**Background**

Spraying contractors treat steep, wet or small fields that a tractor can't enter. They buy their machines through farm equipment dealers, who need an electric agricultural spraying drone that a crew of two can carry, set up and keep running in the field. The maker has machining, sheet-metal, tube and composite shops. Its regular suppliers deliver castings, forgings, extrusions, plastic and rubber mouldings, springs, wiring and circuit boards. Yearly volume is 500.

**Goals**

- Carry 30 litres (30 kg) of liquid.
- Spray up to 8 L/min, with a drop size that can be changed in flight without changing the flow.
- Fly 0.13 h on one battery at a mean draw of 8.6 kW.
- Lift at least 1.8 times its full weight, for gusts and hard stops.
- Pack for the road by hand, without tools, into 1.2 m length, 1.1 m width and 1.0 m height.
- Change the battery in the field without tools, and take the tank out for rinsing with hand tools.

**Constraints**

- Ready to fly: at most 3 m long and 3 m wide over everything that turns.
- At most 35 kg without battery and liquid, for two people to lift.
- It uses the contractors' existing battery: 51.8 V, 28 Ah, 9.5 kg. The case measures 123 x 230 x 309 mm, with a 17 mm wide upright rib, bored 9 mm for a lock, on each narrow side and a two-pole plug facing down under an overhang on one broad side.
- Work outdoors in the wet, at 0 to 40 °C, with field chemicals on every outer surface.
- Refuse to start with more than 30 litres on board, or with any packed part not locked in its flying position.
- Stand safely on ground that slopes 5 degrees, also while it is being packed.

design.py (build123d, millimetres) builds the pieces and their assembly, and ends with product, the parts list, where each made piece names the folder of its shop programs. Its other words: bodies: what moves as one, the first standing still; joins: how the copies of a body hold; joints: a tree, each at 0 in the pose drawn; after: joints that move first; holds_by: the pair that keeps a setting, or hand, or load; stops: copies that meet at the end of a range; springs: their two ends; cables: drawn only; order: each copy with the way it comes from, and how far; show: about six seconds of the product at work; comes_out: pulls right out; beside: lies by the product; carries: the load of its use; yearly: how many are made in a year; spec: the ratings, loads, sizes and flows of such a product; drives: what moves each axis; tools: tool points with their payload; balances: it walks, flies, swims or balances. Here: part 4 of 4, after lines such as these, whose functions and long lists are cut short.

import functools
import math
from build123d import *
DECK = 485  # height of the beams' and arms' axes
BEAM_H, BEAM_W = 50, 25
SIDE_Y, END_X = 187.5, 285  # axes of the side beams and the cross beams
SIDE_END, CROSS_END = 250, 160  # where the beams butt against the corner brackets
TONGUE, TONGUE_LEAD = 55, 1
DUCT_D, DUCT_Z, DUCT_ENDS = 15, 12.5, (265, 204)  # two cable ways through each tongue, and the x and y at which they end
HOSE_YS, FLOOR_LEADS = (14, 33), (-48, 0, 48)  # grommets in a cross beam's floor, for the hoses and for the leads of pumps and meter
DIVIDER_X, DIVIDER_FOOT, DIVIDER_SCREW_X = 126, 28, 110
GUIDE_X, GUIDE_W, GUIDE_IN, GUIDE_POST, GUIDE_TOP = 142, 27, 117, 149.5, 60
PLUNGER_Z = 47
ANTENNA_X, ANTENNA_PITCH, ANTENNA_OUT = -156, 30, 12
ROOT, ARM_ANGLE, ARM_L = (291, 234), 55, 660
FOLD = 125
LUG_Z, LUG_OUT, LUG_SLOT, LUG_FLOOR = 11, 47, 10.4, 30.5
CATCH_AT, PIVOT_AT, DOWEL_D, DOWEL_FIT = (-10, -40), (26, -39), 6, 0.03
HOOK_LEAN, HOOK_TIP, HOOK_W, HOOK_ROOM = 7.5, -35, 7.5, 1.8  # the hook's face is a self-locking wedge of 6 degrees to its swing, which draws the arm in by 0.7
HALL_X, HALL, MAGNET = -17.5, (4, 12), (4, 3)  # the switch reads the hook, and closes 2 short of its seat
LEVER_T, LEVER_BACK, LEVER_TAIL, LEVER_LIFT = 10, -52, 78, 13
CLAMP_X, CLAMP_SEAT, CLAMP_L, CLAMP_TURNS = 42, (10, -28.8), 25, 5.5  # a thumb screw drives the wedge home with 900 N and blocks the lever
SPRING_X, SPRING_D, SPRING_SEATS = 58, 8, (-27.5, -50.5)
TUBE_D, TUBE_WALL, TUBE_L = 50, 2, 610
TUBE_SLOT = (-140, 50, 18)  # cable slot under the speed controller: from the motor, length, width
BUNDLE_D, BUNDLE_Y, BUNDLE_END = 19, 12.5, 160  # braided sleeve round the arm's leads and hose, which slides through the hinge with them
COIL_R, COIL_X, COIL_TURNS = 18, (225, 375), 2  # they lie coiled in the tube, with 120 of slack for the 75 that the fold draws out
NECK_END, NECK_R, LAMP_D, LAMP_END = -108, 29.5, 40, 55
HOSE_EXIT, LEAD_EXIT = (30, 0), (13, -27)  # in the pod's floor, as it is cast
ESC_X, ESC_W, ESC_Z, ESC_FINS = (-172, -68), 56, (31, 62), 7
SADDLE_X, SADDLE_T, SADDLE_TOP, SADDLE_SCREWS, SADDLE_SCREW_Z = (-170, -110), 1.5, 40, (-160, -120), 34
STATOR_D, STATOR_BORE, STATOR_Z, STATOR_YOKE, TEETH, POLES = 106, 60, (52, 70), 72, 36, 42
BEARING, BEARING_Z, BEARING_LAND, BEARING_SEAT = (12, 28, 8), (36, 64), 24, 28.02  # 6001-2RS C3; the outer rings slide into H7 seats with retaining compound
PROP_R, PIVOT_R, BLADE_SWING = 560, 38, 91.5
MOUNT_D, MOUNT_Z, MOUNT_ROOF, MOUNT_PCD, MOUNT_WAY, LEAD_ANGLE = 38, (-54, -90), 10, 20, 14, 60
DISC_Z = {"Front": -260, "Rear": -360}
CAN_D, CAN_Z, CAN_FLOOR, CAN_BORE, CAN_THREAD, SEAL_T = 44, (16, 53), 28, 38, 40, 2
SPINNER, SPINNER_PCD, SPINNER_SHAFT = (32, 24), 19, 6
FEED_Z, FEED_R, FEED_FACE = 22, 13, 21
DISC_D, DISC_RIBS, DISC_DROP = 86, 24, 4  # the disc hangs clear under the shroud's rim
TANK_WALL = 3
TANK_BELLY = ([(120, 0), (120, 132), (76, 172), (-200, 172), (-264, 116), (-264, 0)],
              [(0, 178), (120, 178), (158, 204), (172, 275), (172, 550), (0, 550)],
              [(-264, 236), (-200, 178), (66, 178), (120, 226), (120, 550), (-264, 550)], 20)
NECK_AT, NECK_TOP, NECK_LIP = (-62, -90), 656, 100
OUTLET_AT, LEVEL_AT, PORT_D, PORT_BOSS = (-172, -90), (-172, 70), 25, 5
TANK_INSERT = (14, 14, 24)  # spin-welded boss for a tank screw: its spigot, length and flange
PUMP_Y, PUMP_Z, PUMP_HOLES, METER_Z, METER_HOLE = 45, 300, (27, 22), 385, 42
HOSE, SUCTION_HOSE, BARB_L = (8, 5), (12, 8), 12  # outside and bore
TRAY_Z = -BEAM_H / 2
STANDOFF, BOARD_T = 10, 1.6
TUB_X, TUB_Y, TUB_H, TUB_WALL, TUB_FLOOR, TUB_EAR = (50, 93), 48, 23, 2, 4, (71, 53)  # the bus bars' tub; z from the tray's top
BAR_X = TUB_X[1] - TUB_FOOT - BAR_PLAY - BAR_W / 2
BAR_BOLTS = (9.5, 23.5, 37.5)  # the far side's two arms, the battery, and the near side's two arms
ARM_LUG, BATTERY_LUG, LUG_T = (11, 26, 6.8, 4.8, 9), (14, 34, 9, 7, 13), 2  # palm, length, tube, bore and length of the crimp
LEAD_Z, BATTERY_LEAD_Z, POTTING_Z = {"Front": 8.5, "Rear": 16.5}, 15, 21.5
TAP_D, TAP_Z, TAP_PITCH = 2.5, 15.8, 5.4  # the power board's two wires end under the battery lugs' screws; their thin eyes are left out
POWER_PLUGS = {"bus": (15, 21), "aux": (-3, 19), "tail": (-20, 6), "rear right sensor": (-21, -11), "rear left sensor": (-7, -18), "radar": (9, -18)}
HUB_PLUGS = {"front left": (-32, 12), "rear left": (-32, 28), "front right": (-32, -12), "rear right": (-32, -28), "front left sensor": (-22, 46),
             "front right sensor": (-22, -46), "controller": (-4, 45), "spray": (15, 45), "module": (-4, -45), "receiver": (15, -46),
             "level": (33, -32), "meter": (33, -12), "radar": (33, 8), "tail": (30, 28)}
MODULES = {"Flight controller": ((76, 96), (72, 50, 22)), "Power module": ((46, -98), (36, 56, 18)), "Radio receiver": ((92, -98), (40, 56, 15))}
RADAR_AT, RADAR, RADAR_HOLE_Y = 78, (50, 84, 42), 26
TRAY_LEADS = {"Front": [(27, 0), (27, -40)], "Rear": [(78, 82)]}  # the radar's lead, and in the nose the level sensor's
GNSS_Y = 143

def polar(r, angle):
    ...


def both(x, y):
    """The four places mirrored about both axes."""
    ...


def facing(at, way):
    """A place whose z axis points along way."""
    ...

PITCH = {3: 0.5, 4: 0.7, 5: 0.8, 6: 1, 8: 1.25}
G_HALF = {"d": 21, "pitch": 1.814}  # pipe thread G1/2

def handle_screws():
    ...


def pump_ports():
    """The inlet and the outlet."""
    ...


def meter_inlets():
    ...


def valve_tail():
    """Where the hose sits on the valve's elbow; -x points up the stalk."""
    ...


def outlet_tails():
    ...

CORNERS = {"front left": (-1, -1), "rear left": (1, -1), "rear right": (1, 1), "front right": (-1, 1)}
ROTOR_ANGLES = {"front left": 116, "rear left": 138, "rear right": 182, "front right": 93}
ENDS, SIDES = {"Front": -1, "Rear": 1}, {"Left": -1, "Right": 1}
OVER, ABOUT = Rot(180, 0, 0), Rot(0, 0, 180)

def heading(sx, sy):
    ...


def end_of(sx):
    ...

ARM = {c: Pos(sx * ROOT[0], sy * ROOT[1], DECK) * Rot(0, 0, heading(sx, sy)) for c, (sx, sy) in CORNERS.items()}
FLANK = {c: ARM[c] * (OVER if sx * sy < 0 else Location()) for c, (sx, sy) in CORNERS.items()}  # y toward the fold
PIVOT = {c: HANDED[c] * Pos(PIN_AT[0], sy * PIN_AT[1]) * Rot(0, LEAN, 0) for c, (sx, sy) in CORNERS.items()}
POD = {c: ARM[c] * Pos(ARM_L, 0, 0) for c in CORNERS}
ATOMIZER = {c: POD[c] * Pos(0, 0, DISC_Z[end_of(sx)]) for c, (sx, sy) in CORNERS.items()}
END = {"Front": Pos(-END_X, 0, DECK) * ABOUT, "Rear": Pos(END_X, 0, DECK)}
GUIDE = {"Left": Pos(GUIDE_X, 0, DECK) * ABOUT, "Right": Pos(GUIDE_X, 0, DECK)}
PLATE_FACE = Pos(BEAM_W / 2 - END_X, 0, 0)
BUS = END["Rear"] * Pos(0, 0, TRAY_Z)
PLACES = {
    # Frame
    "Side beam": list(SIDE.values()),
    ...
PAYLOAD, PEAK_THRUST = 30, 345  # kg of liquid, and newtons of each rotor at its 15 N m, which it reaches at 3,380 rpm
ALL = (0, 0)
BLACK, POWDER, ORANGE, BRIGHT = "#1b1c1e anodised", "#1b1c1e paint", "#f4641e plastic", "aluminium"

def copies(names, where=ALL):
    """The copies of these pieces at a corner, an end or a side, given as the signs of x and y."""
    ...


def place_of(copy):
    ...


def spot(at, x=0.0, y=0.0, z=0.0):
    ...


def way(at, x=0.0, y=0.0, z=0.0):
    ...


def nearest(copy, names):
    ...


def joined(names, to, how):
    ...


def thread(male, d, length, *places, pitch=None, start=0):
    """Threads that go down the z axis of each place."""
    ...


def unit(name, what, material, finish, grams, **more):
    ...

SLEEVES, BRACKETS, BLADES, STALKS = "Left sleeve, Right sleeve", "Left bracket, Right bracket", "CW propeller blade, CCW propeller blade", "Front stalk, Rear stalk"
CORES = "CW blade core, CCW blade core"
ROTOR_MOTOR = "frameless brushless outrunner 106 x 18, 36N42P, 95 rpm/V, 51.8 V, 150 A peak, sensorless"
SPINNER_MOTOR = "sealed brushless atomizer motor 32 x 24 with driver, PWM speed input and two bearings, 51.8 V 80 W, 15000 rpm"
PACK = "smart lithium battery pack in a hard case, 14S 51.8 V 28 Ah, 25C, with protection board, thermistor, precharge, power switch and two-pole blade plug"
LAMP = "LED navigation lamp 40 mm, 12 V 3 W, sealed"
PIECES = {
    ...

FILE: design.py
    **unit("Arm tube", "roll-wrapped carbon fibre tube 50 x 46 x 610, cut and drilled", "carbon fibre", "#17181a plastic", 280),
    **unit("Arm sensor", "barrel Hall switch 4 x 12, 15 mT, 12 V, sealed", "stainless steel", "stainless steel", 1.5),
    **unit("Rotor motor stator", ROTOR_MOTOR, "electrical steel", "dark grey steel", 430),
    **unit("Rotor motor winding", ROTOR_MOTOR, "copper", "copper", 330),
    **unit("Rotor motor magnet ring", ROTOR_MOTOR, "steel with neodymium magnets", POWDER, 250),
    **unit("Speed controller", "potted FOC speed controller 14S, 80 A lasting, 150 A peak, CAN, with fused 51.8 V and 12 V outlets and a through line for PWM",
           "aluminium", BLACK, 290, threads=thread(False, 3, 8, *[facing((x, s * TUBE_D / 2, SADDLE_SCREW_Z), (0, s, 0)) for x in SADDLE_SCREWS for s in (1, -1)])),
    **unit("Lamp body", LAMP, "aluminium", BRIGHT, 20),
    **unit("Lamp lens", LAMP, "PC", "clear", 5),
    **unit("Atomizer motor", SPINNER_MOTOR, "aluminium, steel and copper", "black paint", 70,
           threads=thread(False, 3, 7, *[Pos(0, s * SPINNER_PCD / 2, CAN_FLOOR) * OVER for s in (1, -1)])),
    **unit("Atomizer motor shaft", SPINNER_MOTOR, "stainless steel", "stainless steel", 12, threads=thread(False, 3, 9, Pos(0, 0, 1 - DISC_DROP) * OVER)),
    **unit("Radio antenna", "blade antenna 2.4 GHz on an M6 stud", "ABS", "black plastic", 25, threads=thread(True, 6, 8, OVER)),
    **unit("GNSS antenna", "helical RTK GNSS antenna 24 x 52, 5 V, adhesive foot", "ABS", "black plastic", 20),
    **{name: {"bought": what, "material": "aluminium", "finish": finish, "grams": grams,
              "threads": thread(False, 3, 6, *[Pos(0, s * (MODULES[name][1][1] / 2 - 6)) * OVER for s in (1, -1)])} for name, what, finish, grams in (
        ("Flight controller", "crop spraying flight controller, 12 V 5 W, IP67, two damped inertial units, barometer, compass and RTK receiver", "dark grey paint", 110),
        ("Power module", "power module 51.8 V, IP67, with two separate 12 V 2.5 A converters and two 51.8 V 3 A pump outlets with PWM line", "dark grey paint", 70),
        ("Radio receiver", "radio control and video link 2.4 GHz, 12 V 4 W, IP67, with two antenna sockets", "black paint", 60))},
    **unit("Obstacle radar", "obstacle radar 24 GHz with camera, 12 V 3 W, CAN, sealed", "PC", "black plastic", 170,
           threads=thread(False, 3, 6, *[Pos(0, s * RADAR_HOLE_Y) for s in (1, -1)])),
    **unit("Terrain radar", "terrain radar 24 GHz, 12 V 2 W, CAN, sealed", "PC", "black plastic", 90,
           threads=thread(False, 3, 6, *[Pos(0, s * RADAR_HOLE_Y) for s in (1, -1)])),
    **unit("Battery socket", "blade power socket 2 poles, 300 A lasting, 600 A for 30 s, floating, keyed, sealed", "PA6-GF30", "black plastic", 140),
    **unit("Battery", PACK, "PC-ABS case, lithium cells inside", "#6d6b6c plastic", 9420, threads=thread(False, 4, 10, *handle_screws())),
    **unit("Battery handle", "bridge handle, 164 centres", "PA6-GF30", "black plastic", 80),
    **unit("Pump", "brushless diaphragm pump with driver and PWM speed input, 51.8 V 80 W, 5 L/min, 6 bar", "PP, aluminium and steel", "black plastic", 390,
           threads=thread(False, 4, 8, *[facing((0, y, z), (1, 0, 0)) for y, z in both(*PUMP_HOLES)])),
    **unit("Flow meter", "two channel flow meter 0.3 to 10 L/min, 12 V, sealed, with tails for 8 x 5 hose and a 2 mm orifice in each outlet", "PP", "black plastic", 140,
           threads=thread(False, 4, 8, *[facing((0, s * METER_HOLE, 0), (1, 0, 0)) for s in (1, -1)])),
    **unit("Anti-drip valve", "check valve M5 in a swivel elbow, with FKM seals and a tail for 8 x 5 hose, opens at 0.5 bar", "stainless steel 316", "stainless steel", 10,
           threads=thread(True, 5, 4, Location())),
    **unit("Tank insert", "spin-weld tank boss with a blind brass insert M4", "HDPE", "#eef0f4 plastic", 5,
           threads=thread(False, 4, TANK_INSERT[1] - 2, Pos(0, 0, SIDE_Y - BEAM_W / 2 - TANK_BELLY[1][-2][0]))),
    **unit("Level sensor", "ultrasonic tank level sensor G1/2, 0.5 m, 12 V 0.3 W, sealed", "PP", "black plastic", 25,
           threads=thread(True, G_HALF["d"], 12, Location(), pitch=G_HALF["pitch"])),
    **unit("Filler cap", "snap cap for a 118 mm tank neck, with FKM seal", "HDPE", "black plastic", 55),
    **unit("Tank fitting", "spin-weld tank boss G1/2", "HDPE", "#eef0f4 plastic", 6,
           threads=thread(False, G_HALF["d"], 11, Pos(0, 0, PORT_BOSS), pitch=G_HALF["pitch"])),
    **unit("Vent cap", "tank breather cap G1/2", "PP", "black plastic", 22, threads=thread(True, G_HALF["d"], 12, Location(), pitch=G_HALF["pitch"])),
    **unit("Tank outlet", "tank outlet G1/2 with strainer and two tails for 12 x 8 hose", "PP", "black plastic", 26,
           threads=thread(True, G_HALF["d"], 12, Location(), pitch=G_HALF["pitch"])),
    **unit("Filler strainer", "basket strainer for a 100 mm tank neck", "PP", "#e4e7ee plastic", 35),
}

ON_ARM = (f"{SLEEVES}, Hinge bush, Lever pin, Lock spring, Arm tube, Arm bolt, Arm nut, Upper pod, Pod dowel, Lower pod, Hose grommet, Lead grommet, "
          "Pod clamp screw, Speed controller, Speed controller screw, Controller saddle, Saddle screw, Lamp body, Lamp lens, Motor base, Motor screw, "
          f"Rotor motor stator, Rotor motor winding, Bearing outer ring, Stalk mount, Stalk mount screw, Mount lead bush, {STALKS}, Stalk bolt, Stalk nut, Atomizer cap, Cap lead bush, "
          "Atomizer cap screw, Atomizer sealing ring, Atomizer housing, Atomizer motor, Atomizer shroud, Atomizer motor screw, Anti-drip valve")
ON_ROTOR = ("Motor shaft, Bearing inner ring, Rotor motor magnet ring, Motor bell, Shaft spacer, Shaft circlip, Blade hub, Hub screw, Lower blade washer, Upper blade washer, "
            "Blade wave washer, Blade bridge, Blade pivot screw")


def one(names, where):
    return copies(names, where)[0]


def parked(corner):
    """The rotor's turn that lays its hub across the arm, and those that lay the two blades back along it."""
    along = heading(*CORNERS[corner])
    turn = (along - ROTOR_ANGLES[corner]) % 180 - 90
    first = (along - ROTOR_ANGLES[corner] - turn) % 360 - 180
    return {f"{corner} rotor": turn, f"{corner} blade 1": first, f"{corner} blade 2": -first}


def unlocked(corner):
    return {f"{corner} lock screw": 360 * CLAMP_TURNS, f"{corner} lock": LEVER_LIFT}


def corner_joints(c):
    sx, sy = CORNERS[c]
    first = {**unlocked(c), **parked(c)}
    if sx > 0:  # the front arm of this side is folded before the rear one
        ahead = c.replace("rear", "front")
        first |= {**unlocked(ahead), **parked(ahead), f"{ahead} fold": FOLD}
    return [{"name": f"{c} fold", "type": "hinge", "on": "frame", "moves": f"{c} arm", "at": spot(PIVOT[c]), "axis": way(PIVOT[c], z=sy), "range": [0, FOLD],
             "after": first,
             "holds_by": [one("Hinge pin", c), one("Hinge bush", c)]},
            {"name": f"{c} lock", "type": "hinge", "on": f"{c} arm", "moves": f"{c} lock", "at": spot(FLANK[c], *PIVOT_AT), "axis": way(FLANK[c], z=1),
             "range": [0, LEVER_LIFT], "after": {f"{c} lock screw": 360 * CLAMP_TURNS}},
            {"name": f"{c} lock screw", "type": "screw", "on": f"{c} lock", "moves": f"{c} lock screw", "at": spot(FLANK[c], CLAMP_X, LEVER_BACK),
             "axis": way(FLANK[c], y=-1), "pitch": PITCH[5], "range": [0, 360 * CLAMP_TURNS]},
            {"name": f"{c} rotor", "type": "hinge", "on": f"{c} arm", "moves": f"{c} rotor", "at": spot(POD[c], z=BEARING_Z[1]), "axis": [0, 0, 1]},
            {"name": f"{c} atomizer", "type": "hinge", "on": f"{c} arm", "moves": f"{c} atomizer", "at": spot(ATOMIZER[c], z=CAN_FLOOR), "axis": [0, 0, 1]},
            *[{"name": f"{c} blade {k + 1}", "type": "hinge", "on": f"{c} rotor", "moves": f"{c} blade {k + 1}", "at": spot(place_of(blade)), "axis": [0, 0, 1],
               "range": [-BLADE_SWING, BLADE_SWING], "holds_by": [copies("Upper blade washer", c)[k], blade]} for k, blade in enumerate(copies(BLADES, c))]]


def corner_stops(c):
    return [*[{"joint": f"{c} fold", "at": at, "between": [one(SLEEVES, c), one(BRACKETS, c)]} for at in (0, FOLD)],
            {"joint": f"{c} lock", "at": 0, "between": [one("Lock lever", c), one("Catch pin", c)]},
            {"joint": f"{c} lock screw", "at": 0, "between": [one("Lock screw", c), one(SLEEVES, c)]},
            {"joint": f"{c} lock", "at": LEVER_LIFT, "between": [one("Lock lever", c), one(SLEEVES, c)]},
            *[{"joint": f"{c} blade {k + 1}", "at": s * BLADE_SWING, "between": [blade, one("Blade hub", c)]} for k, blade in enumerate(copies(BLADES, c))
              for s in (1, -1)]]


def put(names, where=ALL, come=(0, 0, 1), travel=40, frame=None):
    """Steps that bring copies in from that way, in their own coordinates or in those of frame. Copies that come the same way share a step."""
    steps = {}
    for copy in copies(names, where):
        steps.setdefault(tuple(way(place_of(copy) if frame is None else frame, *come)), []).append(copy)
    return [{"put": together, "from": list(side), "travel": travel} for side, together in steps.items()]


def first(names, where=ALL):
    return [{"put": copies(names, where)}]


def group(name, steps, come, travel):
    return [{"group": name, "steps": steps}, {"put": [f"@{name}"], "from": list(come), "travel": travel}]


ABOVE, BELOW, AHEAD, WORLD = (0, 0, 1), (0, 0, -1), (1, 0, 0), Location()


def end_steps(sx):
    return (first("Cross beam", (sx, 0)) + [step for sy in (1, -1)
                                            for step in put(BRACKETS, (sx, sy), (0, sy, 0), TONGUE + 5, WORLD)] + put("Cross beam screw", (sx, 0)))


def gear_steps():
    def skid(sy):
        tube = one("Skid", (0, sy))
        return [{"put": [tube]}, {"put": copies("Skid collar", (0, sy)), "along": tube}]

    def brace(sx):
        return group(f"{end_of(sx).lower()} brace", first("Brace", (sx, 0)) + put("Brace end", (sx, 0), BELOW), (0, 1, 0), 30)

    return skid(-1) + brace(-1) + brace(1) + group("right skid", skid(1), (0, 1, 0), 30) + put("Brace sleeve") + put("Brace bolt", travel=50)


def bus_steps():
    lugs = copies("Arm lug")
    return (first("Bus tub") + put("Bus bar") + [{"put": layer, "from": ABOVE, "travel": 30} for layer in (lugs[:4], lugs[4:])] + put("Battery lug")
            + put("Arm lug screw, Battery lug screw") + [{"put": copies("Bus potting"), "in_place": "poured"}])


def tray_steps(end):
    at, front = (ENDS[end], 0), end == "Front"
    steps = first(f"{end} tray") + put("Tray grommet", at, travel=15) + put("Cover nut, Tray nut", at, travel=10)
    steps += put("Obstacle radar" if front else "Terrain radar", ALL, BELOW) + put("Radar screw", at)
    steps += put("Standoff", at) + put("Standoff screw", at) + put("Hub board" if front else "Power board") + put("Board screw", at)
    return steps + (put(", ".join(MODULES)) + put("Module screw") if front else group("bus", bus_steps(), ABOVE, 20) + put("Bus tub screw"))


def blade_steps(blade):
    """The bush, and the two shots round it."""
    return [{"put": [nearest(blade, "Blade bush")]}, *[{"put": [shot], "from": ABOVE, "travel": 20} for shot in (nearest(blade, CORES), blade)]]


def arm_steps(c):
    lower, upper = ([outer, inner] for outer, inner in zip(copies("Bearing outer ring", c), copies("Bearing inner ring", c)))
    rotor = (first("Motor bell", c) + put("Motor shaft", c, travel=60) + put("Rotor motor magnet ring", c, BELOW) + put("Shaft spacer", c, BELOW, 60)
             + [{"put": upper, "from": BELOW, "travel": 50}])  # each bearing is pressed on by its inner ring, against the shaft's head
    motor = (first("Motor base", c) + put("Rotor motor stator, Rotor motor winding", c) + group(f"{c} bell", rotor, ABOVE, 60)
             + [{"put": lower, "from": BELOW, "travel": 20}] + put("Shaft circlip", c, BELOW, 15))
    top = first("Upper pod", c) + put("Pod dowel", c, travel=20) + group(f"{c} motor", motor, ABOVE, 20) + put("Motor screw", c, travel=50)
    lever = first("Lock lever", c) + put("Arm sensor magnet", c, BELOW, 15)
    bottom = first("Lower pod", c) + put("Hose grommet, Lead grommet", c,
                                         travel=20) + put("Stalk mount", c, BELOW) + put("Stalk mount screw", c, travel=70) + put("Mount lead bush", c, travel=12)
    atomizer = (first("Atomizer housing", c) + put("Anti-drip valve", c) + put("Atomizer motor, Atomizer motor shaft", c, travel=60) + put("Atomizer shroud", c, BELOW)
                + put("Atomizer motor screw", c) + put("Spray disc", c, BELOW) + put("Spray disc screw", c) + put("Atomizer sealing ring", c)
                + put("Atomizer cap", c) + put("Cap lead bush", c) + put(STALKS, c) + put("Atomizer cap screw", c))
    arm = (first(SLEEVES, c) + put("Hinge bush", c) + put("Arm tube", c, AHEAD, 80) + put("Arm bolt", c, travel=80)
           + put("Arm nut", c)
           + group(f"{c} upper pod", top, ABOVE, 40) + put("Lamp body, Lamp lens", c) + group(f"{c} lower pod", bottom, BELOW, 40) + put("Pod clamp screw", c)
           + put("Speed controller", c) + put("Speed controller screw", c) + put("Controller saddle", c, BELOW, 80) + put("Saddle screw", c)
           + group(f"{c} atomizer", atomizer, BELOW, 30) + put("Stalk bolt", c) + put("Stalk nut", c))
    return (group(f"{c} arm", arm, way(PIVOT[c], x=1), 50) + put("Hinge pin", c, travel=70) + put("Hinge washer", c, travel=15)
            + put("Hinge nut", c, travel=15) + put("Lock spring", c)
            + group(f"{c} lever", lever, way(FLANK[c], *polar(1, HOOK_LEAN - 90)), 40) + put("Lever pin", c, ABOVE, 50, WORLD) + put("Lock screw", c))


ORDER = (
    end_steps(1) + put("Side beam", ALL, (-1, 0, 0), TONGUE + 5, WORLD) + group("front end", end_steps(-1), (-1, 0, 0), TONGUE + 5)
    + put("Side beam screw") + put("Beam sleeve", ALL, BELOW) + put("Beam hose grommet, Beam lead grommet, Window grommet", travel=15)
    + put("Battery socket") + put("Battery socket screw")
    + put("Catch pin", ALL, ABOVE, 50, WORLD) + put("Arm sensor", ALL, BELOW)
    + group("divider", first("Divider") + put("Divider nut", travel=10), ABOVE, 60) + put("Divider screw") + put("Battery guide", travel=60)
    + put("Guide screw")
    + put("Antenna grommet", travel=15) + put("Antenna mount") + put("Antenna mount screw") + put("Radio antenna", ALL, BELOW)
    + put("Leg socket", ALL, BELOW) + put("Leg socket screw") + group("landing gear", gear_steps(), BELOW, 40) + put("Leg bolt", travel=50) + put("Leg nut")
    + [step for end in ENDS for step in group(f"{end.lower()} tray", tray_steps(end), BELOW, 26)] + put("Tray screw", travel=15)
    + put("Tray stay") + put("Stay screw")
    + group("pump unit", first("Pump plate") + put("Pump, Flow meter", ALL, (-1, 0, 0)) + put("Pump screw"), AHEAD, 140)
    + put("Pump plate screw")
    + put("Pump plate sleeve", ALL, BELOW) + put("Pump plate washer") + put("Pump plate bolt") + put("Pump plate nut", travel=12)
    + put("GNSS antenna")
    + [step for c in CORNERS for step in arm_steps(c)]
    + put("Corner cap", ALL, ABOVE, 20, WORLD) + put("Corner cap screw") + put("Front cover, Rear cover", travel=140) + put("Cover screw", travel=15)
    + group("tank", first("Tank") + put("Tank fitting, Tank insert") + put("Tank gasket") + put("Vent cap") + put("Tank outlet, Level sensor", travel=60)
            + put("Filler strainer", travel=80), ABOVE, 450) + put("Tank screw")
    + put("Battery", travel=330) + put("Battery handle") + put("Battery handle screw") + put("Battery lock body, Battery lock knob")
    + put("Blade hub") + put("Hub screw") + put("Lower blade washer")
    + [step for blade in copies(BLADES) for step in group(blade.lower(), blade_steps(blade), ABOVE, 40)]
    + put("Upper blade washer") + put("Blade wave washer") + put("Blade bridge") + put("Blade pivot screw") + put("Filler cap"))


def spun(turns):
    """Diagonal rotors turn the same way, and each disc turns with its rotor."""
    return {f"{c} {what}": -sx * sy * 360 * turns * rate for c, (sx, sy) in CORNERS.items() for what, rate in (("rotor", 1), ("atomizer", 2))}


def stowed(turns):
    return {joint: angle + spun(turns).get(joint, 0) for c in CORNERS for joint, angle in parked(c).items()}


def cable(d, finish, *legs):
    """A cable or hose along corners, which are rounded as widely as they allow. Each leg is a body and the corners on it."""
    corners = [(body, Vector(*point)) for body, *points in legs for point in points]
    spans = [b - a for (_, a), (_, b) in zip(corners, corners[1:])]
    turns = [0, *[math.tan(math.radians(a.get_angle(b)) / 2) for a, b in zip(spans, spans[1:])], 0]
    radii = [0.98 * span.length / max(a + b, 1e-6) for span, a, b in zip(spans, turns, turns[1:])]
    through = [(*corners[0], spans[0])]
    for k, (body, at) in enumerate(corners[1:-1], 1):
        back = min(radii[k - 1], radii[k], 12 * d) * turns[k]
        through += [(body, at - spans[k - 1].normalized() * back, spans[k - 1]),
                    (body, at + spans[k].normalized() * back, spans[k])] if back > 0.3 else [(body, at, spans[k])]
    through.append((*corners[-1], spans[-1]))
    return {"d": d, "finish": finish, "through": [[body, [round(v, 2) for v in at], [round(v, 4) for v in along.normalized()]] for body, at, along in through]}


def on(frame, *points):
    return [spot(frame, *point) for point in points]


def lane(signs, duct, seat, *points):
    """Corners in the frame's plan, for one seat (aside, up) in the upper (1) or lower (-1) duct."""
    (sx, sy), (aside, up) = signs, seat
    return [(sx * (x + i * aside), sy * (y + j * aside), DECK + duct * DUCT_Z + up) for x, y, i, j in points]


CROSS_DUCT, CROSS_TO_ARM = (END_X, 100, 1, 0), (END_X, 208, 1, 0)  # x, y, and which way a seat lies aside
ELBOW = [(END_X, CROSS_END, 1, 0), (END_X, SIDE_Y, 1, 1), (SIDE_END + 6, SIDE_Y, 0, 1)]
SIDE_TO_ARM = [(SIDE_END + 2, SIDE_Y, 0, 1), (DUCT_ENDS[0] + 2, SIDE_Y, -0.8, 1)]
PAIR, PAIR_MATE = {"near": (3.1, -1.5), "far": (-3.1, -1.5)}, (1, 4.3)  # seats in a duct: two power leads, and a thin lead above them
HOSE_SEAT, SIGNAL_SEAT, HOSE_MATES = (-3, 0), (4, 0), ((2.5, 4.3), (2.5, -4.3))
DODGE = ((SIDE_END - TONGUE - 3, 0), (GUIDE_X + 18, 4), (DIVIDER_SCREW_X - 18, 4), (60, 0))  # in a side beam the leads close up to pass between the screws' sleeves
PACKING = {"hose": (0, -4.3), "near": (4.3, 2.9), "far": (-2.2, 4.6), "signal": (-6, -0.3)}  # seats in a front arm's braided sleeve
BUNDLE = [(-8, 2), (24, 9), (56, BUNDLE_Y), (BUNDLE_END, BUNDLE_Y)]  # from the bracket through the hinge, and past the cross bolt
CROSSING_Z = {"front right": -3.5, "front left": 2.5, "rear right": 8, "rear left": 14.5}  # the far leads cross in the rear beam, behind its middle window
NEAR_Z = {"Front": 0, "Rear": 6}  # where the near leads turn, behind an outer window
NOSE_AT, TAIL_AT, POWER, HUB = END["Front"], END["Rear"], PLACES["Power board"][0], PLACES["Hub board"][0]
PLUG_TOP = 14


def in_arm(c, *points):
    """Corners along an arm, toward its fold, and up."""
    return on(ARM[c], *[(x, y * math.prod(CORNERS[c]), z) for x, y, z in points])


def through_arm(c, lead):
    """The corners in the bracket, and those in the arm: along the braided sleeve and round the coil."""
    aside, up = -CORNERS[c][0] * PACKING[lead][0], PACKING[lead][1]
    start, steps = math.degrees(math.atan2(up, aside)), 6 * COIL_TURNS
    coil = [(COIL_X[0] + (COIL_X[1] - COIL_X[0]) * k / steps, *polar(COIL_R / math.cos(math.radians(30)), start + 60 * k)) for k in range(steps + 1)]
    ends = [(COIL_X[0] - 25, *polar(COIL_R - 1, start - 30)), (COIL_X[1] + 40, *polar(COIL_R - 1, start + 30))]
    corners = in_arm(c, *[(x, y + aside, up) for x, y in BUNDLE], ends[0], *coil, ends[1])
    return corners[:1], corners[1:]


def braided_sleeve(c):
    corners = in_arm(c, *[(x, y, 0) for x, y in BUNDLE])
    return cable(BUNDLE_D, "black plastic", ("frame", corners[0]), (f"{c} arm", *corners[1:]))


def to_controller(c, x, y, z):
    """Along the tube at that height, and up through its slot."""
    return in_arm(c, (ARM_L + x - 70, y, z), (ARM_L + x, y, z), (ARM_L + x, y, TUBE_D / 2))


def along_side(sy, duct, seat):
    """Forward through the rear half of a side beam."""
    return [lane((1, sy), duct, (seat[0], seat[1] - duct * inward), (x, SIDE_Y, 0, 1))[0] for x, inward in DODGE]


def power_leads(c):
    """Plus and minus, from the bar on the arm's own side and from the one on the far side."""
    sx, sy = CORNERS[c]
    leads = []
    for lead, seat in PAIR.items():
        y, z, duct = sy * (BAR_BOLTS[2] if lead == "near" else -BAR_BOLTS[0]), TRAY_Z + LEAD_Z[end_of(sx)], sx * DUCT_Z + seat[1]
        window = ([(seat[0], sy * 35, NEAR_Z[end_of(sx)])] if lead == "near"
                  else [(seat[0], 0, CROSSING_Z[c]), (seat[0], sy * 20, CROSSING_Z[c]), (seat[0], sy * 50, duct)])
        start = on(TAIL_AT, (BAR_X - ARM_LUG[1] + ARM_LUG[0] / 2, y, z), (TUB_X[0] - 8, y, z), *window) + lane((1, sy), sx, seat, CROSS_DUCT)
        inside = (lane((1, sy), 1, seat, CROSS_TO_ARM) if sx > 0
                  else lane((1, sy), -1, seat, *ELBOW) + along_side(sy, -1, seat) + lane((-1, sy), -1, seat, *SIDE_TO_ARM))
        bracket, arm = through_arm(c, lead)
        leads.append(cable(6, f"{'red' if y > 0 else 'black'} silicone", ("frame", *start, *inside, *bracket),
                           (f"{c} arm", *arm, *to_controller(c, TUBE_SLOT[0] - 12, -sx * math.copysign(3.5, seat[0]), 0))))
    return leads


def from_nose(c, seat):
    """From the front cross beam to an arm's bracket; the rear arms are reached through the side beams."""
    sx, sy = CORNERS[c]
    if sx < 0:
        return lane((-1, sy), -1, seat, CROSS_DUCT, CROSS_TO_ARM)
    return lane((-1, sy), 1, seat, CROSS_DUCT, *ELBOW) + along_side(sy, 1, seat)[::-1] + lane((1, sy), 1, seat, *SIDE_TO_ARM)


def inlet(c):
    return place_of(one("Anti-drip valve", c)) * valve_tail()


def spray_hose(c):
    """From the flow meter up through the cross beam's floor; the front hose arches over the pump's lead."""
    sx, sy = CORNERS[c]
    y, drop, x = -sy * HOSE_YS[sx < 0], DISC_Z[end_of(sx)] + FEED_Z, HOSE_SEAT[0]
    bend = [(0, y, DUCT_Z), (x, -sy * 60, DUCT_Z)] if sx > 0 else [(0, y, 4), (x, -sy * 64, 2), (x, -sy * 94, -DUCT_Z)]
    start = on(NOSE_AT, (0, y, METER_Z + 14 - DECK), (0, y, -20), *bend)
    bracket, arm = through_arm(c, "hose")
    loop = on(POD[c], (-200, 0, -17), (-60, 0, -14), *[(HOSE_EXIT[0], 0, z) for z in (-4, -38, -78)], (26 - drop / 5, 0, drop / 2 - 20))
    loop += on(inlet(c), (0, 0, 50), (0, 0, 0))
    return cable(HOSE[0], "#d9d4c4 plastic", ("frame", *start, *from_nose(c, HOSE_SEAT), *bracket), (f"{c} arm", *arm, *loop))


def plug(board, at, rise):
    """On top of a board's plug, and straight above it."""
    return on(board, (*at, PLUG_TOP), (*at, PLUG_TOP + rise))


def socket(name, x, row, rise):
    """In one of a module's three sockets, and straight above it."""
    top = MODULES[name][1][2]
    return on(PLACES[name][0], (x, 14 * row, top - 4), (x, 14 * row, top + rise))


def signal_lead(c):
    sx, sy = CORNERS[c]
    x = SIGNAL_SEAT[0]
    corners = [(20, 43, 9), (x, 50, 8)] if sx > 0 else [(22, 16, 11), (20, 38, -1), (x, 54, -4)]
    window = [(out, -sy * y, z) for out, y, z in [*corners, (x, 88, sx * DUCT_Z)]]
    bracket, arm = through_arm(c, "signal")
    return cable(4, "black rubber", ("frame", *plug(HUB, HUB_PLUGS[c], 14), *on(NOSE_AT, *window), *from_nose(c, SIGNAL_SEAT), *bracket),
                 (f"{c} arm", *arm, *to_controller(c, TUBE_SLOT[0] - 2, 0, -7)))


def pod_leads(c):
    """Three phases to the winding, and from the controller's outlets the lamp's lead and the atomizer's."""
    arm, pod, disc = f"{c} arm", POD[c], DISC_Z[end_of(CORNERS[c][0])]
    slot, x, y, z = TUBE_SLOT[0], LEAD_EXIT[0], -LEAD_EXIT[1], MOUNT_Z[0] - MOUNT_ROOF
    phases = [cable(4.5, "black silicone", (arm, *on(pod, (ESC_X[1] - 2, side, 38.7), (-50, side, 37.6), (-41, side, STATOR_Z[0] - 3.2))))
              for side in (-5, 0, 5)]
    lamp = cable(3, "black rubber", (arm, *on(pod, (slot + 8, -3, TUBE_D / 2), (slot + 8, -3, 10), (LAMP_END - 14, -3, 10))))
    spinner = cable(3, "black rubber", (arm, *on(pod, (slot + 16, 3, TUBE_D / 2), (slot + 16, 3, 6), (-30, 12, 4), (x, y, 0), (x, y, -66),
                                                 (*polar(46, 80), -125), (*polar(84, 64), -115),
                                                 (*polar(68, LEAD_ANGLE), z), (*polar(6, LEAD_ANGLE), z), (-4, -3.5, z), (-4, -3.5, -110),
                                                 (0, 0, -150), (0, 0, disc + CAN_FLOOR + SPINNER[1]))))
    return [*phases, lamp, spinner]


def sensor_lead(c):
    sx, sy = CORNERS[c]
    duct, seat = (-1, HOSE_MATES[1]) if sx < 0 else (1, PAIR_MATE)
    if sx < 0:
        start = plug(HUB, HUB_PLUGS[f"{c} sensor"], 10) + on(NOSE_AT, (40, -sy * 54, 6), (32, -sy * 55, -7), (4, -sy * 50, -5), (seat[0], -sy * 74, seat[1] - DUCT_Z))
    else:
        over = [(16, -52, 10)] if sy < 0 else [(42, -70, 26), (42, 46, 24), (24, 50, 10)]
        start = plug(POWER, POWER_PLUGS[f"{c} sensor"], 18) + on(TAIL_AT, *over, (seat[0], sy * 47, 10), (seat[0], sy * 72, DUCT_Z + seat[1]))
    inside = lane((sx, sy), duct, seat, CROSS_DUCT, (END_X, 204, 1, 0)) + in_arm(c, (-24, -12, sx * 9), (HALL_X, -11, 0), (HALL_X, HALL[1] - LUG_FLOOR, 0))
    return cable(2, "black rubber", ("frame", *start, *inside))


def fore_and_aft(sy, start, end):
    """From the power board through the lower ducts of one side into the nose."""
    aft, fore = PAIR_MATE, HOSE_MATES[0]
    return cable(4, "black rubber", ("frame", *start, *on(TAIL_AT, (aft[0], sy * 52, 1)), *lane((1, sy), -1, aft, CROSS_DUCT, *ELBOW),
                                     *along_side(sy, -1, aft), *lane((-1, sy), -1, fore, *ELBOW[::-1], CROSS_DUCT),
                                     *on(NOSE_AT, (fore[0] + 3, -sy * 72, -2), (fore[0] + 3, -sy * 52, -1)), *end))


def aerial_lead(sy):
    y, seat = sy * (SIDE_Y + BEAM_W / 2 + ANTENNA_OUT), HOSE_MATES[1]
    start = [(ANTENNA_X, y, DECK - 6), (ANTENNA_X, y, DECK), (ANTENNA_X, sy * (SIDE_Y + seat[0]), DECK)]
    return cable(2, "black rubber", ("frame", *start, *lane((-1, sy), 1, seat, (184, SIDE_Y, 0, 1), *ELBOW[::-1], CROSS_DUCT),
                                     *on(NOSE_AT, (seat[0] + 2, -sy * 55, 6), (22, -sy * 54, 7), (36, -sy * 44, 46)),
                                     *socket("Radio receiver", sy * 7, 0, 56)[::-1]))


def pump_leads(sy):
    pump, side, y = PLATE_FACE * Pos(0, sy * PUMP_Y, PUMP_Z), sy > 0, -sy * FLOOR_LEADS[2]
    tail, meter = PLACES["Tank outlet"][0] * outlet_tails()[side], PLACES["Flow meter"][0] * meter_inlets()[side]
    sucks, presses = (pump * at for at in pump_ports())
    front = spot(sucks, z=50)
    suction = cable(SUCTION_HOSE[0], "black rubber", ("frame", *on(tail, (0, 0, 0), (0, 0, 70)), (*front[:2], spot(tail)[2]), front, spot(sucks)))
    pressure = cable(HOSE[0], "black rubber", ("frame", *on(presses, (0, 0, 0), (0, 0, 50)), *on(meter, (0, 0, 72), (0, 0, 0))))
    power = cable(4, "black rubber", ("frame", *on(pump, (-33, sy * 15, 56), (-33, sy * 15, 106)),
                                      *on(NOSE_AT, (0, y, -46), (0, y, -20), (0, y, -7), (30, y, -7), (30, y + sy * 6, 27 - sy * 7)),
                                      *socket("Power module", -sy * 7, 0, 34 - sy * 7)[::-1]))
    return [suction, pressure, power]


def bus_leads(sy):
    """From the battery's socket to a bar, and from that bar to the power board's fuse."""
    colour, y, x = "red silicone" if sy > 0 else "black silicone", sy * BAR_BOLTS[1], BEAM_W / 2 + 6
    z, pad = TRAY_Z + BATTERY_LEAD_Z, (POWER_PLUGS["bus"][0] - sy * TAP_PITCH / 2, POWER_PLUGS["bus"][1])
    return [cable(10, colour, ("frame", *on(TAIL_AT, (x, y, BEAM_H / 2), (x, y, z), (TUB_X[0] - 1, y, z), (BAR_X - BATTERY_LUG[1] + BATTERY_LUG[0] / 2, y, z)))),
            cable(TAP_D, colour, ("frame", *on(BUS, (BAR_X, y, TAP_Z), (BAR_X, y, POTTING_Z), (BAR_X, y, 38 + sy * 3)), *on(POWER, (*pad, 28 + sy * 3), (*pad, BOARD_T))))]


def nose_leads():
    leads = [cable(3, "black rubber", ("frame", *socket(name, x, row, rise), *plug(HUB, HUB_PLUGS[to], rise + MODULES[name][1][2] - STANDOFF - PLUG_TOP)[::-1]))
             for name, x, row, rise, to in (("Flight controller", 0, -1, 18, "controller"), ("Flight controller", 6, 0, 26, "spray"),
                                            ("Radio receiver", 0, 1, 25, "receiver"), ("Power module", 0, 1, 22, "module"))]
    radar, level = TRAY_LEADS["Front"]
    sensor, riser = PLACES["Level sensor"][0], (-282, 98)
    ways = {"radar": on(NOSE_AT, (RADAR_AT - RADAR[0] / 2, 0, TRAY_Z - 16), (*radar, TRAY_Z - 16), (*radar, TRAY_Z), (*radar, 22)),
            "meter": on(NOSE_AT, (0, 0, METER_Z + 14 - DECK), (0, 0, -20), (0, 0, -6), (20, -4, -6), (34, -6, 22)),
            "level": [*on(sensor, (0, 0, 22), (0, 0, 44)), (*riser, spot(sensor, z=44)[2]), (*riser, 410), *on(NOSE_AT, (*level, -50), (*level, TRAY_Z), (*level, 22))]}
    leads += [cable(3, "black rubber", ("frame", *corners, *plug(HUB, HUB_PLUGS[to], 23)[::-1])) for to, corners in ways.items()]
    return leads + [cable(2, "black rubber", ("frame", *on(NOSE_AT, (12, s * GNSS_Y, 32), (34, s * 112, 38), (60, s * 100, 52)),
                                              *socket("Flight controller", -s * 6, 1, 55)[::-1])) for s in (1, -1)]


def tail_leads():
    hole = TRAY_LEADS["Rear"][0]
    radar = on(TAIL_AT, (RADAR_AT, RADAR[1] / 2, TRAY_Z - 14), (*hole, TRAY_Z - 14), (*hole, TRAY_Z), (*hole, 26))
    return [cable(3, "black rubber", ("frame", *radar, *plug(POWER, POWER_PLUGS["radar"], 27)[::-1])),
            fore_and_aft(1, plug(POWER, POWER_PLUGS["aux"], 19) + on(TAIL_AT, (48, 52, 14)), on(NOSE_AT, (30, -52, 2), (26, -112, 18)) + socket("Power module", 4, -1, 25)[::-1]),
            fore_and_aft(-1, plug(POWER, POWER_PLUGS["tail"], 22) + on(TAIL_AT, (32, -52, -5)), on(NOSE_AT, (26, 52, 0), (44, 36, 30)) + plug(HUB, HUB_PLUGS["tail"], 31)[::-1])]


# Rails
#   51.8 V from the battery, 180 A in loaded hover with the spray on and 480 A for seconds: battery socket, two 25 mm2 leads, bolted lugs, and two potted
#     copper bars of 70 mm2. The battery's own switch precharges it, and its protection board is the only fuse of this rail, so that no single blown fuse stops a rotor.
#     Each speed controller, 42 A in hover and 120 A for seconds: two 8 AWG leads from the bars through the ducts, the hinge and the arm.
#       Three 12 AWG phase leads go on to its motor, which needs no encoder or brake.
#     Each atomizer motor, 1.5 A: a three-core lead through the stalk, from a fused outlet of its arm's speed controller.
#     Power module, fused 8 A on the power board: the lead in the right side beam, on that board's only eight-pin plug. Its outlets feed the two pumps, 1.6 A each.
#   12 V, 2.5 A, from the power module's first converter: only the flight controller and the radio receiver. The second converter backs it up through a diode.
#   12 V, 2.5 A, from the second converter: hub board; from there, each behind its own resettable fuse, obstacle radar, flow meter, level sensor, the front arm
#     sensors, and the lead in the left side beam to the terrain radar and the rear arm sensors. Each lamp, 0.25 A, hangs on its speed controller's 12 V outlet.
#   CAN from the flight controller through the hub board: one lead to each speed controller, and the radars.
#   PWM from the flight controller through the hub board: one line to each pump, which it sets by the flow meter and the ground speed, and one to the atomizers
#     in the speed controllers' leads, which sets the drops' size. Pumps and discs stand without pulses, and so whenever the aircraft is not armed.
#   Stop: the guarded switch on the remote control stops all motors. Arming is blocked while a hook is not down behind its pin, or the tank holds over 30 litres.
#     A lost link stops the spray and starts the return. If a rotor fails, all stop within half a second.
#     A first spin at 600 rpm swings the blades out, and shaking or a wrong motor current then blocks take-off.
#     The speed controllers cap the rotors at 3,200 rpm in air of 15 degrees, rising to 3,340 rpm at 40 degrees.
#   All plugs and units are sealed, the two boards are varnished, and the bars lie in resin.
# Liquid
#   Tank, strainer, two pumps, flow meter, and at each of the four atomizers an anti-drip valve: 0.3 to 2.5 L/min each. The valves keep hoses and tank from draining.
#   An atomizer's rated torque turns its disc at 15,000 rpm under 1 L/min, the usual flow, and at 6,000 rpm under 2.5 L/min.
#   Each hose sits on a barb; its clamp is left out: a screw clamp at the tank's outlet, an ear clamp elsewhere
CABLES = [*[lead for c in CORNERS for lead in (*power_leads(c), spray_hose(c), signal_lead(c), braided_sleeve(c), *pod_leads(c), sensor_lead(c))],
          *[lead for s in (1, -1) for lead in (*bus_leads(s), aerial_lead(s), *pump_leads(s))], *nose_leads(), *tail_leads()]

product = {
    "name": "Agricultural spraying drone, folding quadcopter, 30 litres",
    "yearly": 500,
    "balances": True,
    "pieces": PIECES,
    "bodies": {
        "frame": [],
        **{f"{c} arm": copies(ON_ARM, c) for c in CORNERS},
        **{f"{c} lock": copies("Lock lever, Arm sensor magnet", c) for c in CORNERS},
        **{f"{c} lock screw": copies("Lock screw", c) for c in CORNERS},
        **{f"{c} rotor": copies(ON_ROTOR, c) for c in CORNERS},
        **{f"{c} blade {k + 1}": [blade, nearest(blade, CORES), nearest(blade, "Blade bush")] for c in CORNERS for k, blade in enumerate(copies(BLADES, c))},
        **{f"{c} atomizer": copies("Atomizer motor shaft, Spray disc, Spray disc screw", c) for c in CORNERS},
        **{f"{side.lower()} battery lock": copies("Battery lock knob", (0, s)) for side, s in SIDES.items()},
        "battery": copies("Battery, Battery handle, Battery handle screw")},
    "joins": [
        *joined("Divider nut", "Divider", "press"), *joined("Cover nut, Tray nut", "Front tray, Rear tray", "press"),
        *joined("Catch pin", BRACKETS, "press"), *joined("Lever pin, Hinge bush", SLEEVES, "press"),
        *joined("Bearing outer ring", "Motor base", "glue"), *joined("Bearing inner ring, Motor bell", "Motor shaft", "press"),
        *joined(BRACKETS, "Side beam", "glue"), *joined(BRACKETS, "Cross beam", "glue"), *joined("Pod dowel", "Upper pod", "press"),
        *joined("Blade bush", CORES, "overmould"), *joined(f"Blade bush, {CORES}", BLADES, "overmould"),
        *joined("Bus potting", "Bus tub", "glue"), *joined("Bus bar", "Bus potting", "glue"),
        *joined("Rotor motor stator", "Motor base", "glue"), *joined("Rotor motor magnet ring", "Motor bell", "glue"),
        *joined("Arm tube", SLEEVES, "glue"), *joined("Arm sensor magnet", "Lock lever", "glue"), *joined("Arm sensor", BRACKETS, "glue"),
        *joined("Brace end", "Brace", "glue"), *joined(STALKS, "Atomizer cap", "glue"), *joined("GNSS antenna", "Cross beam", "glue"),
        *joined("Skid collar", "Skid", "press"),  # the rubber is stretched on
        *joined("Mount lead bush", "Stalk mount", "press"), *joined("Cap lead bush", "Atomizer cap", "press"),
        *joined("Upper pod, Lower pod", "Arm tube", "clamp"), *joined("Lamp body", "Upper pod", "glue"), *joined("Lamp lens", "Lamp body", "glue"),
        *joined("Tank fitting, Tank insert", "Tank", "weld"), *joined("Filler strainer", "Tank", "rests")],
    "joints": [
        *[joint for c in CORNERS for joint in corner_joints(c)],
        *[{"name": f"{side.lower()} battery lock", "type": "slide", "on": "frame", "moves": f"{side.lower()} battery lock",
           "at": spot(GUIDE[side], 0, GUIDE_POST, PLUNGER_Z),
           "axis": [0, s, 0], "range": [0, 8]} for side, s in SIDES.items()],
        {"name": "battery", "type": "slide", "on": "frame", "moves": "battery", "at": [GUIDE_X, 0, DECK], "axis": [0, 0, 1], "range": [0, 330],
         "comes_out": True, "holds_by": "hand",
         "after": {"left battery lock": 8, "right battery lock": 8}}],
    "stops": [stop for c in CORNERS for stop in corner_stops(c)] + [{"joint": "battery", "at": 0, "between": ["Battery-1", "Battery guide-1"]}],
    "springs": [{"copy": one("Lock spring", c), "from": [f"{c} arm", spot(FLANK[c], SPRING_X, SPRING_SEATS[0])],
                 "to": [f"{c} lock", spot(FLANK[c], SPRING_X, SPRING_SEATS[1])]} for c in CORNERS],
    "drives": [
        *[{"joint": f"{c} rotor", "by": copies("Rotor motor stator, Rotor motor magnet ring", c), "rated": 7, "peak": 15, "speed": 21000} for c in CORNERS],
        *[{"joint": f"{c} atomizer", "by": copies("Atomizer motor, Atomizer motor shaft", c), "rated": 0.05, "peak": 0.1, "speed": 90000} for c in CORNERS]],
    "tools": [{"on": "Tank-1", "at": [NECK_AT[0], 0, TANK_BELLY[1][0][1] + TANK_WALL], "payload_kg": PAYLOAD}],
    "carries": [{"on": ["Tank-1"], "newtons": round(9.81 * PAYLOAD)}],
    "beside": copies("Filler cap"),
    "cables": CABLES,
    "order": ORDER,
    "show": [
        {"move": spun(4), "seconds": 2.6, "steady": True},
        {"move": stowed(4), "seconds": 0.6},
        {"move": {f"{c} lock screw": 360 * CLAMP_TURNS for c in CORNERS}, "seconds": 0.3},
        {"move": {f"{c} lock": LEVER_LIFT for c in CORNERS}, "seconds": 0.2},
        *[{"move": {f"{end} {side} fold": FOLD}, "seconds": 0.6} for side in ("left", "right") for end in ("front", "rear")]],  # side by side, so that it stands steady
    "spec": {
        "grams": 34000,
        "volts": 51.8, "watts": 8600, "run_hours": 0.13, "use": "outdoor, wet", "celsius": [0, 40], "rpm": 2400,
        "loads": [{"on": one("Motor base", c), "newtons": PEAK_THRUST, "way": [0, 0, 1]} for c in ("front left", "rear right")],
        "flows": [{"of": "water", "in": spot(inlet(c), z=BARB_L - 2), "out": spot(ATOMIZER[c], FEED_R, 0, CAN_Z[0] - 1), "bore": 2.5}
                  for c in CORNERS]},
}
